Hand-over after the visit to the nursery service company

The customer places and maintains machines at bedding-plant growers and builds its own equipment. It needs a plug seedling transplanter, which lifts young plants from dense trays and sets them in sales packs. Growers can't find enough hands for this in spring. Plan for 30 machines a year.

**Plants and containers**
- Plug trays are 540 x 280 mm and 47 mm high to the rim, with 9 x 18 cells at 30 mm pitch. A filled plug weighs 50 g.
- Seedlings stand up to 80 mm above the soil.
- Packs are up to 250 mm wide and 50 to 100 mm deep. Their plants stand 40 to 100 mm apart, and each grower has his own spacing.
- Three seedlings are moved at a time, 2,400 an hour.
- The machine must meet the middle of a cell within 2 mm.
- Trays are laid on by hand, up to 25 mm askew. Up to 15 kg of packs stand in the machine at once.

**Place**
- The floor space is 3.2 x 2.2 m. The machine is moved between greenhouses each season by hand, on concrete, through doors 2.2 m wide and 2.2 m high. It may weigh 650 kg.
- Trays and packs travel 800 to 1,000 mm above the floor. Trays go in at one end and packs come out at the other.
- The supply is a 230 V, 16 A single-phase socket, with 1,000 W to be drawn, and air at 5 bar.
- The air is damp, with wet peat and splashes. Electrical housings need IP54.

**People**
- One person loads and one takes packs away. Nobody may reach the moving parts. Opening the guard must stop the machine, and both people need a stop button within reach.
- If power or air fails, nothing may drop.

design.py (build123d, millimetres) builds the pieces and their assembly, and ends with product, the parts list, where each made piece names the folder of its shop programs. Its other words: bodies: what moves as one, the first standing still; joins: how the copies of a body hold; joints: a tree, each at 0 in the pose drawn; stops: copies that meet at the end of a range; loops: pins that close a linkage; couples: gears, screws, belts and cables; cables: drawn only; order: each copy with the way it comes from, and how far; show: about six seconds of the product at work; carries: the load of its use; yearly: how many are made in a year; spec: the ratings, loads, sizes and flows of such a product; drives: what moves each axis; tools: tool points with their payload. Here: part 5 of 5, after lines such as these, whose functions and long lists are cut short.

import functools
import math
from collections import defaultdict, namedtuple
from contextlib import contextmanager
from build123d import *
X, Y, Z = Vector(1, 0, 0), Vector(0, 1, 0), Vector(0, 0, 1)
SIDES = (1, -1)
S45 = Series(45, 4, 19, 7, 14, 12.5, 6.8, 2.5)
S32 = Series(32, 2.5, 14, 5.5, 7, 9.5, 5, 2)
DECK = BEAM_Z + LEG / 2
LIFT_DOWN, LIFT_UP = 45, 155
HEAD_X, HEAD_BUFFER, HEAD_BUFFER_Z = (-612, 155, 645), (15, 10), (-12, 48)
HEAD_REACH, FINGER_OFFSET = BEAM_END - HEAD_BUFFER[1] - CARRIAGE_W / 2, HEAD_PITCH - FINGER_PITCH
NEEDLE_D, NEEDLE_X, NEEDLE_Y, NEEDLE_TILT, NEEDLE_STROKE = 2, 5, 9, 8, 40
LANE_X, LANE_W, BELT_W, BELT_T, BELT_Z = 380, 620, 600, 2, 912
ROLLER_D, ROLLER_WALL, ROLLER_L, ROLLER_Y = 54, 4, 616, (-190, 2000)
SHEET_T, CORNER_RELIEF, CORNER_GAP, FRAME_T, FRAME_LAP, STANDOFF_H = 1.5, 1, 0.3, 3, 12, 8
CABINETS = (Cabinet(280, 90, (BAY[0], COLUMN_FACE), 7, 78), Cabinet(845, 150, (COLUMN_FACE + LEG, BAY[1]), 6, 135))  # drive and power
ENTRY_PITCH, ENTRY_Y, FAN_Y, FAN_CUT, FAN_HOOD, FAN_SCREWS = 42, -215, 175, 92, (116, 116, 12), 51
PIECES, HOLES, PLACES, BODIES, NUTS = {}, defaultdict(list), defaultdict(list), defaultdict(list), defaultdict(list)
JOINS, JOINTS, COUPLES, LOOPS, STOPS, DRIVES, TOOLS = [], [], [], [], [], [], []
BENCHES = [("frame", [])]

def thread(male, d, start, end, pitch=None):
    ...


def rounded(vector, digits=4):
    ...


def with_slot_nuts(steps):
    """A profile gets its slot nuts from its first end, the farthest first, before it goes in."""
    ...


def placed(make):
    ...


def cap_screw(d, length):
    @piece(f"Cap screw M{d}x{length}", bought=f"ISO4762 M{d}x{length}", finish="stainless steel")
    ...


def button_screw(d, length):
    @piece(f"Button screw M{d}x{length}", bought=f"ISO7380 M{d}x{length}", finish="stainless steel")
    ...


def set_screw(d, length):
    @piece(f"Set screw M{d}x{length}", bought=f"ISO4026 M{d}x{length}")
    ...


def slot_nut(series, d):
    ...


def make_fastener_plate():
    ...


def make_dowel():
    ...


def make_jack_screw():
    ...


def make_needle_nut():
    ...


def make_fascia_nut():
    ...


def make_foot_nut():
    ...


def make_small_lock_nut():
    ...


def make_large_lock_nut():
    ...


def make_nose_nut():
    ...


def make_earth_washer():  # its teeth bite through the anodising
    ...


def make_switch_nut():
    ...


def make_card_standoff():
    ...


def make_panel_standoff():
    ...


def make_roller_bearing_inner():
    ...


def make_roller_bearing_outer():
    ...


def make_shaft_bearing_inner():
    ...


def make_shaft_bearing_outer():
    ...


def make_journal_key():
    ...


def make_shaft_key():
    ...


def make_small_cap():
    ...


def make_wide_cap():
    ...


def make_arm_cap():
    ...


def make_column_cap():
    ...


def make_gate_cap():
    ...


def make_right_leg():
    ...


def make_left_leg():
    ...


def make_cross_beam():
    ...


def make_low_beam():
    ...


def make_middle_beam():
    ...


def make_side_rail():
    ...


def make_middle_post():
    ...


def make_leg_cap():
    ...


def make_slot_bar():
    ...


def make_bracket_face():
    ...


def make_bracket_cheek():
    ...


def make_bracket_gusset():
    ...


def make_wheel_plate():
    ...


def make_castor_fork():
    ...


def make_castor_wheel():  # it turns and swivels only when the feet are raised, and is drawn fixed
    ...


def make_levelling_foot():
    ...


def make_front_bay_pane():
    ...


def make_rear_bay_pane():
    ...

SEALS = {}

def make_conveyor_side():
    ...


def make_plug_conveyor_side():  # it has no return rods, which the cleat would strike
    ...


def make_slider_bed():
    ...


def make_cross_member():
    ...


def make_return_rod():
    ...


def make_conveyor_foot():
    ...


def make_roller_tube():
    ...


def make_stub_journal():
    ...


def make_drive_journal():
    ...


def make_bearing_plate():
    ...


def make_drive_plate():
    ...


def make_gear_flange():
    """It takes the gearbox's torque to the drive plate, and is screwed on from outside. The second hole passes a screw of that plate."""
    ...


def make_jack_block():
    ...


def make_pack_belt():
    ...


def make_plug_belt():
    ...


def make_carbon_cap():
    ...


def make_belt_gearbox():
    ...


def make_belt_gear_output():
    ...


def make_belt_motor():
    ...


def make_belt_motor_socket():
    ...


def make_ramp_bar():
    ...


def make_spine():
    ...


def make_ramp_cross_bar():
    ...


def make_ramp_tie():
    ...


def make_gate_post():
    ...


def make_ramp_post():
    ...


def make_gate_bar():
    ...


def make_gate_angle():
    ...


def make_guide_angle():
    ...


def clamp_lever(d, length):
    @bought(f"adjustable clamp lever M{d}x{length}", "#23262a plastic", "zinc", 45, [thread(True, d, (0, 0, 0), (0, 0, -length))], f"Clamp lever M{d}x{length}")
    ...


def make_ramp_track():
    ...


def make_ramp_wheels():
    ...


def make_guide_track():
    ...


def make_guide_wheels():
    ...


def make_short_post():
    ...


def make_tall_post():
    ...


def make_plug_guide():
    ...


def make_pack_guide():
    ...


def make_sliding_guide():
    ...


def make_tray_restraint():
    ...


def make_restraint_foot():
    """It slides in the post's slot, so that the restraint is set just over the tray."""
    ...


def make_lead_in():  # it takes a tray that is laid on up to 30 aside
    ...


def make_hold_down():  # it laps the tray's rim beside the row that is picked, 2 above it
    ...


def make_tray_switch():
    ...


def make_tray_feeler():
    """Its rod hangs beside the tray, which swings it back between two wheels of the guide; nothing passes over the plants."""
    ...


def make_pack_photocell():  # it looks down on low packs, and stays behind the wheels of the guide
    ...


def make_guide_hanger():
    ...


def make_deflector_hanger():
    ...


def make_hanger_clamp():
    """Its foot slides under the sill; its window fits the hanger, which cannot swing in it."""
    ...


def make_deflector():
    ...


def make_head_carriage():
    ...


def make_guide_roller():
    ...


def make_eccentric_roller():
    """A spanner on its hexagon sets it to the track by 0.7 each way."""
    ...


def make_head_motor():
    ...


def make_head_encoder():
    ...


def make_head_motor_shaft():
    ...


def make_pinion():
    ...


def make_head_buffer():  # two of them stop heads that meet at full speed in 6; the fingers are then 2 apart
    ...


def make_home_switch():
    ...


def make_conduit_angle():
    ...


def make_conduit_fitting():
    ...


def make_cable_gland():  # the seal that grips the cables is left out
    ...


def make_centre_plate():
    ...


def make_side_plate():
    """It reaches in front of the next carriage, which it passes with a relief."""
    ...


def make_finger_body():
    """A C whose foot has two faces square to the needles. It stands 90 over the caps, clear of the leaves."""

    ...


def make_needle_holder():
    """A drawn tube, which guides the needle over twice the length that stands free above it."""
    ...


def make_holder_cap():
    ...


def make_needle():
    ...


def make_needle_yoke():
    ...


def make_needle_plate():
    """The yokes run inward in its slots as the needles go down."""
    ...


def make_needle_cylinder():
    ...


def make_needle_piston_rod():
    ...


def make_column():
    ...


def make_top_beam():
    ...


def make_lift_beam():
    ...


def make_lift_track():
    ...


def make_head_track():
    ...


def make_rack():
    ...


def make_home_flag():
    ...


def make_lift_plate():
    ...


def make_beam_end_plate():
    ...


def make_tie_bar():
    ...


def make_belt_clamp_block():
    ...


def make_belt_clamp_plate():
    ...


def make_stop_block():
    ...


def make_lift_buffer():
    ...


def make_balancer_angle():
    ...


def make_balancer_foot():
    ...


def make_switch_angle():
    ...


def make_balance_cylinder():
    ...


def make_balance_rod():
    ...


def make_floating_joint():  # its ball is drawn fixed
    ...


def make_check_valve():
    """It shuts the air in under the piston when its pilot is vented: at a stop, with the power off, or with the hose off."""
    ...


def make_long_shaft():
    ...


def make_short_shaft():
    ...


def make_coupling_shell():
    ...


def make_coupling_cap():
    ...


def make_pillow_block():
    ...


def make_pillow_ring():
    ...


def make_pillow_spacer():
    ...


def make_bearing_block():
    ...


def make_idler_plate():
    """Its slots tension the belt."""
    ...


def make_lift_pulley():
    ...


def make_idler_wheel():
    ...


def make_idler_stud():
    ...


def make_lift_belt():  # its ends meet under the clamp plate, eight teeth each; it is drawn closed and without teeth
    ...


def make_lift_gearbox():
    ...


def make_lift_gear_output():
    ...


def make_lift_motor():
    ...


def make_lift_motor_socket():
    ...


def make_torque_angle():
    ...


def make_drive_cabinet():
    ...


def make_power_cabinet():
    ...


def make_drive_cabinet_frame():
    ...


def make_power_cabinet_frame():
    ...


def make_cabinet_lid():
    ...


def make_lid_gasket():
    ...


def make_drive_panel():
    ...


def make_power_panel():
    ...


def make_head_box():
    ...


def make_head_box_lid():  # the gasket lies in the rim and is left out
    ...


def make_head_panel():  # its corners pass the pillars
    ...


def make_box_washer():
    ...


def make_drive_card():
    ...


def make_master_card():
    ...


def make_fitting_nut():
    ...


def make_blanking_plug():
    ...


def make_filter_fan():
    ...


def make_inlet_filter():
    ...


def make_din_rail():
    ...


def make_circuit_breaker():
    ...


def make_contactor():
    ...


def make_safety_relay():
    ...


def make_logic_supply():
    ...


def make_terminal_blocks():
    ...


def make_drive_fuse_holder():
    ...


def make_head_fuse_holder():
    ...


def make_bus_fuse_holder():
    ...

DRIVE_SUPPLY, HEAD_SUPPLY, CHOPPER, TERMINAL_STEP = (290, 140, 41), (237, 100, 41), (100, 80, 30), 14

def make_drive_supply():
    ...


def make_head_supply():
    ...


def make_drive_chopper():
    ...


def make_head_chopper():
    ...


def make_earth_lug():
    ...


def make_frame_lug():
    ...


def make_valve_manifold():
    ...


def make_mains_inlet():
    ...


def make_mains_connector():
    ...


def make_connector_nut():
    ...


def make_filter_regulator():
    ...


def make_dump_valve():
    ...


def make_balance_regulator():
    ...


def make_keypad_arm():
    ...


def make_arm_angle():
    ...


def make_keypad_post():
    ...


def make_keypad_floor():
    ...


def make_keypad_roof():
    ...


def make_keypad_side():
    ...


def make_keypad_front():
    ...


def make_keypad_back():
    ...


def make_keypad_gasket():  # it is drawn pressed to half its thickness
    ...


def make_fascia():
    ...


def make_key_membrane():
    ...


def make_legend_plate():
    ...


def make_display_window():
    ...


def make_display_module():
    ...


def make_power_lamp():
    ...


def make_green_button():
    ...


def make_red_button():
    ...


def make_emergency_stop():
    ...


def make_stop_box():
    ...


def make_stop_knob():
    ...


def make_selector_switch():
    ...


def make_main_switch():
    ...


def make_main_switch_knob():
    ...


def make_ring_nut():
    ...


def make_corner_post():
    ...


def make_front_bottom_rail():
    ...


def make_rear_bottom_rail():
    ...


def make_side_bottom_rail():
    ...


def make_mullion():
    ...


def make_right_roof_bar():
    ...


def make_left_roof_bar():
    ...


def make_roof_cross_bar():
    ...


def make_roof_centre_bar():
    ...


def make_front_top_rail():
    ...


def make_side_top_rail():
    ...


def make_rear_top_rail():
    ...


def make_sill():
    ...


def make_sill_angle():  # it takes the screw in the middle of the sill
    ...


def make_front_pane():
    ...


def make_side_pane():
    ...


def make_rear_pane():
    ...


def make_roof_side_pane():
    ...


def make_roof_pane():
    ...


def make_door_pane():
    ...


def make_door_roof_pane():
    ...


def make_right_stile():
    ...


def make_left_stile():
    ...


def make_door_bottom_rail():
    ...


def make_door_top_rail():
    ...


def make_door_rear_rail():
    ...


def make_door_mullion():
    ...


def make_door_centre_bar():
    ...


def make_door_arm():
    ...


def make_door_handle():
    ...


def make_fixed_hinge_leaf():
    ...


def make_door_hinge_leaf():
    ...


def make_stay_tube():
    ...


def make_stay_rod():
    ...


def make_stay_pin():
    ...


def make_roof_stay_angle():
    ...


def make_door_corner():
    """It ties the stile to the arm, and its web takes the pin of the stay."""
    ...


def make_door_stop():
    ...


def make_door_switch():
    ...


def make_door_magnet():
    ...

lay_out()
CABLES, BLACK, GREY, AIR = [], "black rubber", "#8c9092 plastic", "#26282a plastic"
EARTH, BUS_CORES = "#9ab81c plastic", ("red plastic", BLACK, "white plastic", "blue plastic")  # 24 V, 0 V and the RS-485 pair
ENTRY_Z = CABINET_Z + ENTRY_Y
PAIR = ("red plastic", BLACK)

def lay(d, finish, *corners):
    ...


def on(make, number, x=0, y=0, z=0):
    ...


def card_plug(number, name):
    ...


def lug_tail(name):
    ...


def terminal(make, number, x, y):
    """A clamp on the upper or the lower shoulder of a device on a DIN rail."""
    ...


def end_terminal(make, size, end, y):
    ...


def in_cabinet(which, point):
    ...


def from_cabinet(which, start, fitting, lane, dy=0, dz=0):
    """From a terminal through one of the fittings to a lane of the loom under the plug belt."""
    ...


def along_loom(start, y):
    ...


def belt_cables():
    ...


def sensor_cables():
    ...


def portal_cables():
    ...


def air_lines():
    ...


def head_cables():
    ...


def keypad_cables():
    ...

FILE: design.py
def supply_cables():
    plug, inlet = on(make_connector_nut, 1, z=30), on(make_mains_inlet, 1, 35, 0, 30)
    lay(11, BLACK, plug, plug - Z * 50, (plug.X, -35, DECK + 20), (plug.X + 40, -35, 6), (plug.X + 90, 700, 6))
    tail, clamp = lug_tail("frame"), on(make_mains_inlet, 1, 20, 26, 14)
    lay(3, EARTH, tail, (clamp.X, clamp.Y + 12, tail.Z), clamp)
    start = from_cabinet(1, terminal(make_terminal_blocks, 3, 0, -1), 4, 0)
    lay(9, BLACK, *along_loom(start, inlet.Y + 50), (inlet.X, inlet.Y + 50, ENTRY_Z + 90), inlet + Y * 50, inlet)

    def wire(which, finish, a, b, d=3):
        lay(d, finish, *in_cabinet(which, a), *reversed(in_cabinet(which, b)))

    def link(d, finish, source, rail, x, dy, dz):
        """From the power cabinet to the terminal blocks of the drive cabinet: the first take 24 V, the second 48 V."""
        lane = -4 - rail - (dy > 0) * 2
        lay(d, finish, *from_cabinet(1, source, 1 - rail, lane, dy, dz), *reversed(from_cabinet(0, terminal(make_terminal_blocks, 1 + rail, x, -1), 6 - rail, lane, -dy, dz)))

    supplies = ((make_head_supply, HEAD_SUPPLY), (make_drive_supply, DRIVE_SUPPLY))
    for rail, (supply, chopper, fuse) in enumerate(zip(supplies, (make_head_chopper, make_drive_chopper), (make_head_fuse_holder, make_drive_fuse_holder))):
        for u, finish in zip(SIDES, PAIR):
            link(5, finish, end_terminal(*supply, 1, 15 * u), rail, 6 * u - 12, 3 * u, -2.5)
            wire(0, finish, terminal(make_terminal_blocks, 1 + rail, 4 * u - 16, 1), end_terminal(chopper, CHOPPER, 1 - 2 * rail, 10 * u))
            for k in (1, 2, 3):  # plus to the fuse, 0 V to the link beside it
                wire(0, finish, terminal(make_terminal_blocks, 1 + rail, 6 * k + 1.5 * u - 12, 1), terminal(fuse, k, 4 * u, -1))
        wire(1, BLACK, terminal(make_contactor, 2, 8 - 16 * rail, 1), end_terminal(*supply, -1, -20), 5)
        wire(1, GREY, terminal(make_contactor, 1 + rail, 18, 1), end_terminal(*supply, 1, -40))
        wire(1, EARTH, terminal(make_terminal_blocks, 3, 8 + 7 * rail, 1), end_terminal(*supply, -1, 20))
    link(4, GREY, terminal(make_logic_supply, 1, 18, 1), 0, 8, 0, 3.5)
    link(4, EARTH, terminal(make_terminal_blocks, 3, 22, -1), 1, 8, 0, 3.5)
    for k in (1, 2, 3):
        wire(0, BLACK, terminal(make_drive_fuse_holder, k, 0, 1), card_plug(3 + k, "power"), 5)
    wire(0, BLACK, terminal(make_terminal_blocks, 1, 11, 1), terminal(make_bus_fuse_holder, 1, 0, -1))
    wire(0, BLACK, terminal(make_bus_fuse_holder, 1, 0, 1), terminal(make_terminal_blocks, 1, 16, 1))
    wire(0, BLACK, terminal(make_terminal_blocks, 1, 21, 1), card_plug(6, "bus in"), 4)
    wire(1, BLACK, terminal(make_circuit_breaker, 1, -8, -1), terminal(make_contactor, 1, -8, -1), 5)
    wire(1, BLACK, terminal(make_contactor, 1, -8, 1), terminal(make_contactor, 2, -8, -1), 5)
    wire(1, BLACK, terminal(make_circuit_breaker, 1, 8, -1), terminal(make_logic_supply, 1, 0, -1))
    wire(1, BLACK, terminal(make_logic_supply, 1, 0, 1), terminal(make_safety_relay, 1, 3, 1))
    wire(1, BLACK, terminal(make_logic_supply, 1, -18, 1), terminal(make_terminal_blocks, 3, -15, 1))
    for number in (1, 2):  # coil and mirror contact
        wire(1, GREY, terminal(make_safety_relay, 1, 5 * number - 13, 1), terminal(make_contactor, number, 8, -1))
    for which, feed, earth in ((0, terminal(make_terminal_blocks, 1, 21, -1), 2), (1, terminal(make_terminal_blocks, 3, -5, 1), 3)):
        for u, finish in zip(SIDES, PAIR):
            fan = on(make_filter_fan, which + 1, 2 * u, 0.25 - FAN_CUT / 2, STANDOFF_H + FRAME_T + CABINETS[which].depth - CABINETS[which].wiring)
            lay(1.5, finish, *in_cabinet(which, feed + Y * (2 * u)), fan - Z * 25, fan)
        block = terminal(make_terminal_blocks, earth, 22, 1)
        for part in ("body", "panel", "lid"):
            wire(which, EARTH, block, lug_tail((which, part)))


for lay_cables in (belt_cables, sensor_cables, portal_cables, air_lines, head_cables, keypad_cables, supply_cables):
    lay_cables()

if __name__ == "__main__":
    assembly = Compound(children=[
        *placed(make_left_leg),  # Left leg
        *placed(slot_nut(S45, 6)),  # Slot nut 45 M6
        *placed(slot_nut(S45, 8)),  # Slot nut 45 M8
        *placed(slot_nut(S45, 5)),  # Slot nut 45 M5
        *placed(make_slot_bar),  # Slot bar
        *placed(make_wheel_plate),  # Wheel plate
        *placed(make_bracket_face),  # Bracket face
        *placed(make_bracket_cheek),  # Bracket cheek
        *placed(make_bracket_gusset),  # Bracket gusset
        *placed(button_screw(8, 16)),  # Button screw M8x16
        *placed(make_foot_nut),  # Foot nut
        *placed(make_levelling_foot),  # Levelling foot
        *placed(make_castor_fork),  # Castor fork
        *placed(make_castor_wheel),  # Castor wheel
        *placed(cap_screw(10, 16)),  # Cap screw M10x16
        *placed(make_cross_beam),  # Cross beam
        *placed(make_low_beam),  # Low beam
        *placed(make_right_leg),  # Right leg
        *placed(cap_screw(8, 100)),  # Cap screw M8x100
        *placed(make_side_rail),  # Side rail
        *placed(make_middle_post),  # Middle post
        *placed(cap_screw(8, 55)),  # Cap screw M8x55
        *placed(make_middle_beam),  # Middle beam
        *placed(make_front_bay_pane),  # Front bay pane
        *placed(SEALS[make_front_bay_pane]),  # Front bay seal
        *placed(make_rear_bay_pane),  # Rear bay pane
        *placed(SEALS[make_rear_bay_pane]),  # Rear bay seal
        *placed(make_ramp_bar),  # Ramp bar
        *placed(slot_nut(S32, 6)),  # Slot nut 32 M6
        *placed(cap_screw(6, 30)),  # Cap screw M6x30
        *placed(make_small_cap),  # Small cap
        *placed(make_slider_bed),  # Slider bed
        *placed(make_cross_member),  # Cross member
        *placed(make_plug_conveyor_side),  # Plug conveyor side
        *placed(button_screw(8, 40)),  # Button screw M8x40
        *placed(make_roller_tube),  # Roller tube
        *placed(make_stub_journal),  # Stub journal
        *placed(make_roller_bearing_inner),  # Roller bearing inner
        *placed(make_roller_bearing_outer),  # Roller bearing outer
        *placed(make_drive_journal),  # Drive journal
        *placed(make_journal_key),  # Journal key
        *placed(make_bearing_plate),  # Bearing plate
        *placed(button_screw(8, 25)),  # Button screw M8x25
        *placed(make_drive_plate),  # Drive plate
        *placed(make_gear_flange),  # Gear flange
        *placed(make_belt_gearbox),  # Belt gearbox
        *placed(make_belt_gear_output),  # Belt gear output
        *placed(make_belt_motor),  # Belt motor
        *placed(make_belt_motor_socket),  # Belt motor socket
        *placed(make_carbon_cap),  # Carbon cap
        *placed(cap_screw(5, 10)),  # Cap screw M5x10
        *placed(cap_screw(6, 20)),  # Cap screw M6x20
        *placed(make_jack_block),  # Jack block
        *placed(cap_screw(6, 25)),  # Cap screw M6x25
        *placed(make_jack_screw),  # Jack screw
        *placed(make_small_lock_nut),  # Small lock nut
        *placed(make_conveyor_foot),  # Conveyor foot
        *placed(button_screw(8, 20)),  # Button screw M8x20
        *placed(make_plug_belt),  # Plug belt
        *placed(make_conveyor_side),  # Conveyor side
        *placed(make_return_rod),  # Return rod
        *placed(button_screw(8, 30)),  # Button screw M8x30
        *placed(make_pack_belt),  # Pack belt
        *placed(make_spine),  # Spine
        *placed(make_short_post),  # Short post
        *placed(cap_screw(8, 40)),  # Cap screw M8x40
        *placed(make_guide_angle),  # Guide angle
        *placed(button_screw(6, 16)),  # Button screw M6x16
        *placed(make_tall_post),  # Tall post
        *placed(make_restraint_foot),  # Restraint foot
        *placed(make_tray_restraint),  # Tray restraint
        *placed(make_plug_guide),  # Plug guide
        *placed(slot_nut(S32, 4)),  # Slot nut 32 M4
        *placed(make_guide_track),  # Guide track
        *placed(make_guide_wheels),  # Guide wheels
        *placed(make_hold_down),  # Hold down
        *placed(make_lead_in),  # Lead in
        *placed(button_screw(6, 12)),  # Button screw M6x12
        *placed(make_tray_switch),  # Tray switch
        *placed(make_tray_feeler),  # Tray feeler
        *placed(cap_screw(4, 12)),  # Cap screw M4x12
        *placed(make_pack_guide),  # Pack guide
        *placed(make_pack_photocell),  # Pack photocell
        *placed(make_ramp_cross_bar),  # Ramp cross bar
        *placed(make_ramp_track),  # Ramp track
        *placed(make_ramp_wheels),  # Ramp wheels
        *placed(make_ramp_tie),  # Ramp tie
        *placed(make_ramp_post),  # Ramp post
        *placed(make_gate_post),  # Gate post
        *placed(make_gate_angle),  # Gate angle
        *placed(make_gate_bar),  # Gate bar
        *placed(clamp_lever(6, 16)),  # Clamp lever M6x16
        *placed(make_gate_cap),  # Gate cap
        *placed(make_column),  # Column
        *placed(make_lift_track),  # Lift track
        *placed(cap_screw(6, 16)),  # Cap screw M6x16
        *placed(make_top_beam),  # Top beam
        *placed(make_column_cap),  # Column cap
        *placed(make_idler_plate),  # Idler plate
        *placed(make_idler_stud),  # Idler stud
        *placed(make_idler_wheel),  # Idler wheel
        *placed(cap_screw(8, 20)),  # Cap screw M8x20
        *placed(make_stop_block),  # Stop block
        *placed(make_lift_buffer),  # Lift buffer
        *placed(cap_screw(8, 50)),  # Cap screw M8x50
        *placed(make_lift_beam),  # Lift beam
        *placed(make_head_track),  # Head track
        *placed(make_head_carriage),  # Head carriage
        *placed(make_finger_body),  # Finger body
        *placed(make_needle_holder),  # Needle holder
        *placed(make_holder_cap),  # Holder cap
        *placed(make_needle_cylinder),  # Needle cylinder
        *placed(make_needle_piston_rod),  # Needle piston rod
        *placed(make_needle_plate),  # Needle plate
        *placed(make_needle_yoke),  # Needle yoke
        *placed(make_needle),  # Needle
        *placed(make_needle_nut),  # Needle nut
        *placed(make_side_plate),  # Side plate
        *placed(cap_screw(5, 12)),  # Cap screw M5x12
        *placed(make_guide_roller),  # Guide roller
        *placed(make_eccentric_roller),  # Eccentric roller
        *placed(make_head_motor),  # Head motor
        *placed(make_head_encoder),  # Head encoder
        *placed(make_head_motor_shaft),  # Head motor shaft
        *placed(make_pinion),  # Pinion
        *placed(set_screw(4, 6)),  # Set screw M4x6
        *placed(make_head_buffer),  # Head buffer
        *placed(make_home_switch),  # Home switch
        *placed(make_switch_nut),  # Switch nut
        *placed(make_conduit_angle),  # Conduit angle
        *placed(make_conduit_fitting),  # Conduit fitting
        *placed(make_centre_plate),  # Centre plate
        *placed(make_rack),  # Rack
        *placed(make_dowel),  # Dowel
        *placed(make_home_flag),  # Home flag
        *placed(button_screw(6, 25)),  # Button screw M6x25
        *placed(button_screw(6, 20)),  # Button screw M6x20
        *placed(make_beam_end_plate),  # Beam end plate
        *placed(make_lift_plate),  # Lift plate
        *placed(make_tie_bar),  # Tie bar
        *placed(make_switch_angle),  # Switch angle
        *placed(make_pillow_spacer),  # Pillow spacer
        *placed(cap_screw(8, 30)),  # Cap screw M8x30
        *placed(make_long_shaft),  # Long shaft
        *placed(make_shaft_key),  # Shaft key
        *placed(make_lift_gearbox),  # Lift gearbox
        *placed(make_lift_gear_output),  # Lift gear output
        *placed(make_lift_motor),  # Lift motor
        *placed(make_lift_motor_socket),  # Lift motor socket
        *placed(make_coupling_shell),  # Coupling shell
        *placed(make_coupling_cap),  # Coupling cap
        *placed(make_short_shaft),  # Short shaft
        *placed(make_pillow_ring),  # Pillow ring
        *placed(make_pillow_block),  # Pillow block
        *placed(set_screw(6, 6)),  # Set screw M6x6
        *placed(make_lift_pulley),  # Lift pulley
        *placed(set_screw(6, 10)),  # Set screw M6x10
        *placed(make_shaft_bearing_inner),  # Shaft bearing inner
        *placed(make_shaft_bearing_outer),  # Shaft bearing outer
        *placed(make_bearing_block),  # Bearing block
        *placed(cap_screw(10, 35)),  # Cap screw M10x35
        *placed(cap_screw(8, 25)),  # Cap screw M8x25
        *placed(make_torque_angle),  # Torque angle
        *placed(make_lift_belt),  # Lift belt
        *placed(make_belt_clamp_block),  # Belt clamp block
        *placed(make_belt_clamp_plate),  # Belt clamp plate
        *placed(cap_screw(8, 45)),  # Cap screw M8x45
        *placed(make_balancer_angle),  # Balancer angle
        *placed(make_balancer_foot),  # Balancer foot
        *placed(make_floating_joint),  # Floating joint
        *placed(make_large_lock_nut),  # Large lock nut
        *placed(make_nose_nut),  # Nose nut
        *placed(make_balance_cylinder),  # Balance cylinder
        *placed(make_balance_rod),  # Balance rod
        *placed(make_check_valve),  # Check valve
        *placed(make_head_box),  # Head box
        *placed(make_box_washer),  # Box washer
        *placed(make_head_panel),  # Head panel
        *placed(make_card_standoff),  # Card standoff
        *placed(make_drive_card),  # Drive card
        *placed(cap_screw(3, 8)),  # Cap screw M3x8
        *placed(make_valve_manifold),  # Valve manifold
        *placed(cap_screw(3, 12)),  # Cap screw M3x12
        *placed(button_screw(4, 8)),  # Button screw M4x8
        *placed(make_cable_gland),  # Cable gland
        *placed(make_fitting_nut),  # Fitting nut
        *placed(make_head_box_lid),  # Head box lid
        *placed(make_blanking_plug),  # Blanking plug
        *placed(cap_screw(5, 35)),  # Cap screw M5x35
        *placed(make_keypad_arm),  # Keypad arm
        *placed(make_arm_cap),  # Arm cap
        *placed(make_arm_angle),  # Arm angle
        *placed(make_keypad_post),  # Keypad post
        *placed(make_keypad_floor),  # Keypad floor
        *placed(make_earth_lug),  # Earth lug
        *placed(make_keypad_side),  # Keypad side
        *placed(make_keypad_roof),  # Keypad roof
        *placed(make_earth_washer),  # Earth washer
        *placed(button_screw(4, 20)),  # Button screw M4x20
        *placed(make_keypad_back),  # Keypad back
        *placed(make_keypad_gasket),  # Keypad gasket
        *placed(make_master_card),  # Master card
        *placed(make_panel_standoff),  # Panel standoff
        *placed(cap_screw(5, 8)),  # Cap screw M5x8
        *placed(make_keypad_front),  # Keypad front
        *placed(make_display_module),  # Display module
        *placed(make_fascia),  # Fascia
        *placed(make_key_membrane),  # Key membrane
        *placed(make_display_window),  # Display window
        *placed(make_fascia_nut),  # Fascia nut
        *placed(make_legend_plate),  # Legend plate
        *placed(make_power_lamp),  # Power lamp
        *placed(make_ring_nut),  # Ring nut
        *placed(make_green_button),  # Green button
        *placed(make_red_button),  # Red button
        *placed(make_emergency_stop),  # Emergency stop
        *placed(make_selector_switch),  # Selector switch
        *placed(make_main_switch),  # Main switch
        *placed(make_main_switch_knob),  # Main switch knob
        *placed(button_screw(4, 12)),  # Button screw M4x12
        *placed(make_frame_lug),  # Frame lug
        *placed(button_screw(8, 12)),  # Button screw M8x12
        *placed(make_mains_inlet),  # Mains inlet
        *placed(make_mains_connector),  # Mains connector
        *placed(make_connector_nut),  # Connector nut
        *placed(cap_screw(5, 16)),  # Cap screw M5x16
        *placed(make_filter_regulator),  # Filter regulator
        *placed(make_dump_valve),  # Dump valve
        *placed(make_balance_regulator),  # Balance regulator
        *placed(make_stop_box),  # Stop box
        *placed(make_stop_knob),  # Stop knob
        *placed(make_drive_cabinet),  # Drive cabinet
        *placed(make_drive_cabinet_frame),  # Drive cabinet frame
        *placed(make_drive_panel),  # Drive panel
        *placed(make_drive_chopper),  # Drive chopper
        *placed(button_screw(4, 10)),  # Button screw M4x10
        *placed(make_head_chopper),  # Head chopper
        *placed(make_din_rail),  # Din rail
        *placed(button_screw(4, 6)),  # Button screw M4x6
        *placed(make_terminal_blocks),  # Terminal blocks
        *placed(make_drive_fuse_holder),  # Drive fuse holder
        *placed(make_head_fuse_holder),  # Head fuse holder
        *placed(make_bus_fuse_holder),  # Bus fuse holder
        *placed(button_screw(5, 8)),  # Button screw M5x8
        *placed(make_cabinet_lid),  # Cabinet lid
        *placed(make_filter_fan),  # Filter fan
        *placed(make_inlet_filter),  # Inlet filter
        *placed(make_lid_gasket),  # Lid gasket
        *placed(button_screw(5, 10)),  # Button screw M5x10
        *placed(make_power_cabinet),  # Power cabinet
        *placed(make_power_cabinet_frame),  # Power cabinet frame
        *placed(make_power_panel),  # Power panel
        *placed(make_drive_supply),  # Drive supply
        *placed(make_head_supply),  # Head supply
        *placed(make_circuit_breaker),  # Circuit breaker
        *placed(make_contactor),  # Contactor
        *placed(make_safety_relay),  # Safety relay
        *placed(make_logic_supply),  # Logic supply
        *placed(make_leg_cap),  # Leg cap
        *placed(make_front_bottom_rail),  # Front bottom rail
        *placed(slot_nut(S32, 5)),  # Slot nut 32 M5
        *placed(button_screw(8, 45)),  # Button screw M8x45
        *placed(make_corner_post),  # Corner post
        *placed(make_fastener_plate),  # Fastener plate
        *placed(make_mullion),  # Mullion
        *placed(cap_screw(6, 40)),  # Cap screw M6x40
        *placed(make_rear_bottom_rail),  # Rear bottom rail
        *placed(make_side_bottom_rail),  # Side bottom rail
        *placed(make_front_pane),  # Front pane
        *placed(SEALS[make_front_pane]),  # Front seal
        *placed(make_side_pane),  # Side pane
        *placed(SEALS[make_side_pane]),  # Side seal
        *placed(make_rear_pane),  # Rear pane
        *placed(SEALS[make_rear_pane]),  # Rear seal
        *placed(make_roof_cross_bar),  # Roof cross bar
        *placed(make_roof_centre_bar),  # Roof centre bar
        *placed(make_right_roof_bar),  # Right roof bar
        *placed(make_wide_cap),  # Wide cap
        *placed(cap_screw(6, 50)),  # Cap screw M6x50
        *placed(make_front_top_rail),  # Front top rail
        *placed(make_roof_side_pane),  # Roof side pane
        *placed(SEALS[make_roof_side_pane]),  # Roof side seal
        *placed(make_side_top_rail),  # Side top rail
        *placed(make_roof_pane),  # Roof pane
        *placed(SEALS[make_roof_pane]),  # Roof seal
        *placed(make_left_roof_bar),  # Left roof bar
        *placed(make_rear_top_rail),  # Rear top rail
        *placed(make_sill_angle),  # Sill angle
        *placed(make_sill),  # Sill
        *placed(make_door_stop),  # Door stop
        *placed(button_screw(5, 12)),  # Button screw M5x12
        *placed(make_door_switch),  # Door switch
        *placed(cap_screw(4, 20)),  # Cap screw M4x20
        *placed(make_door_top_rail),  # Door top rail
        *placed(make_door_mullion),  # Door mullion
        *placed(make_door_centre_bar),  # Door centre bar
        *placed(make_door_bottom_rail),  # Door bottom rail
        *placed(make_door_rear_rail),  # Door rear rail
        *placed(make_door_pane),  # Door pane
        *placed(SEALS[make_door_pane]),  # Door seal
        *placed(make_door_roof_pane),  # Door roof pane
        *placed(SEALS[make_door_roof_pane]),  # Door roof seal
        *placed(make_right_stile),  # Right stile
        *placed(make_door_arm),  # Door arm
        *placed(make_door_corner),  # Door corner
        *placed(make_left_stile),  # Left stile
        *placed(make_door_handle),  # Door handle
        *placed(make_door_magnet),  # Door magnet
        *placed(make_fixed_hinge_leaf),  # Fixed hinge leaf
        *placed(make_door_hinge_leaf),  # Door hinge leaf
        *placed(cap_screw(5, 25)),  # Cap screw M5x25
        *placed(make_roof_stay_angle),  # Roof stay angle
        *placed(make_stay_tube),  # Stay tube
        *placed(make_stay_rod),  # Stay rod
        *placed(make_stay_pin),  # Stay pin
        *placed(make_sliding_guide),  # Sliding guide
        *placed(make_guide_hanger),  # Guide hanger
        *placed(make_hanger_clamp),  # Hanger clamp
        *placed(clamp_lever(6, 12)),  # Clamp lever M6x12
        *placed(button_screw(6, 30)),  # Button screw M6x30
        *placed(make_deflector_hanger),  # Deflector hanger
        *placed(make_deflector),  # Deflector
    ])

PICK, PLANT, CELL_PITCH = -213, 330, 30  # a tray of 9 x 18 cells, lengthways; the heads take every second cell
ROW = math.degrees(CELL_PITCH / (ROLLER_D / 2 + BELT_T / 2))


def heads_at(centre, pitch):
    """The carriages' moves that bring the fingers to that pitch about centre."""
    return {f"head {k + 1}": centre + (k - 1) * (pitch + FINGER_OFFSET) - x for k, x in enumerate(HEAD_X)}


def needles(depth):
    return {f"needles {k + 1}": depth for k in range(len(HEAD_X))}


def listed(name, data):
    """A piece with the tapped holes that the layout gives it."""
    tapped = [thread(False, h.d, h.at, rounded(Vector(h.at) + Vector(h.along) * h.depth), h.pitch) for h in HOLES[name] if h.pitch]
    return {**data, "threads": data.get("threads", []) + tapped} if tapped else data


product = {
    "name": "Plug seedling transplanter, gantry robot with three heads",
    "yearly": 30,
    "pieces": {name: listed(name, data) for name, data in PIECES.items() if PLACES[name]},
    "bodies": {"frame": [], **{name: copies for name, copies in BODIES.items() if name != "frame"}},
    "joins": JOINS,
    "joints": JOINTS,
    "stops": STOPS,
    "loops": LOOPS,
    "couples": COUPLES,
    "drives": DRIVES,
    "tools": TOOLS,
    # Supply rails
    #   230 V 16 A: inlet, main switch on the keypad, C16 breaker with 30 mA release; from there straight to the logic supply, and
    #     through two contactors in series to the two motor supplies; earth to the frame, to body, panel and lid of both cabinets,
    #     and to front, back and floor of the keypad
    #   48 V 32 A: through a slow 8 A fuse to each of cards 4 to 6. It bears all three motors at their rating (22.5 A), or the lift
    #     at its peak while the belts stand (18 A); the belts start with the lift only under 14 A together. Chopper at 52 V
    #   24 V 31 A: through a slow 4 A fuse to the motor side of each of cards 1 to 3. It bears all three at their peak. Chopper at 26 V
    #   0 V of both motor rails: from each card by the second core of its feed and the link in its fuse holder to the terminal blocks
    #   both motor rails: the master card holds all motors to 800 W together
    #   24 V 2.5 A, logic (1.7 A used): safety relay, contactors, dump valve, fans, and through a 2 A fuse the bus, which stays on in a stop
    #   12 V and 5 V: made on each card for its gate drivers, controller and encoder; a comparator on each card cuts its bridge at 20 A
    #   air 5 bar: the hose, the filter regulator, the dump valve, then the valve manifold and the pilots of both check valves
    #   air 4.4 bar: from the filter regulator through the balance regulator and the check valves to the rod side of both balance cylinders
    # Consumers
    #   head motors 1 to 3 (3.3 A, 10 A peak), their encoders and home switches: cards 1 to 3, by each head's conduit
    #   needle cylinders: one valve each, switched by the head's card from its motor rail; two 4 mm tubes in the conduit
    #   lift motor (7.5 A, 18 A peak), its encoder and home switch: card 4, up the left column
    #   pack belt motor: card 5; plug belt motor, encoder and tray switch: card 6 (7.5 A, 18 A peak each)
    #   four emergency stops and the door switch: two channels each to the safety relay. It drops both contactors, whose mirror contacts
    #     it watches and whose auxiliary contacts shut the supplies' outputs at once, and the dump valve, which vents the needle
    #     cylinders and lets the check valves lock the lift. It pulls in again only when the right green button, the reset, is pressed
    #   display, keys, buttons and pressure switch: master card, which speaks to all cards over RS-485; lamp and fans: logic 24 V.
    #     The pressure switch comes by the power cabinet's terminal blocks; the reset has one contact for the card and one for the relay
    "cables": CABLES,
    "order": with_slot_nuts(BENCHES[0][1]),
    "show": [
        {"move": {"lift": 110, **heads_at(PICK, 2 * CELL_PITCH), "plug belt": ROW, "pack belt": 120}, "seconds": 1.2},
        {"move": {"lift": -LIFT_DOWN}, "seconds": 0.5},
        {"move": needles(NEEDLE_STROKE), "seconds": 0.3},
        {"move": {"lift": 140}, "seconds": 0.6},
        {"move": {**heads_at(PLANT, 140), "plug belt": 2 * ROW}, "seconds": 1.1},
        {"move": {"lift": -30}, "seconds": 0.6},
        {"move": needles(0), "seconds": 0.3},
        {"move": {"lift": 110}, "seconds": 0.5},
        {"move": {**heads_at(PICK, 2 * CELL_PITCH), "pack belt": 240}, "seconds": 1.1},
    ],
    "carries": [{"on": ["Pack belt-1"], "newtons": 200}, {"on": ["Ramp track-5"], "newtons": 100}],
    "spec": {"grams": 550000, "size": [None, 2910, 1990], "volts": 230, "watts": 1000},
}
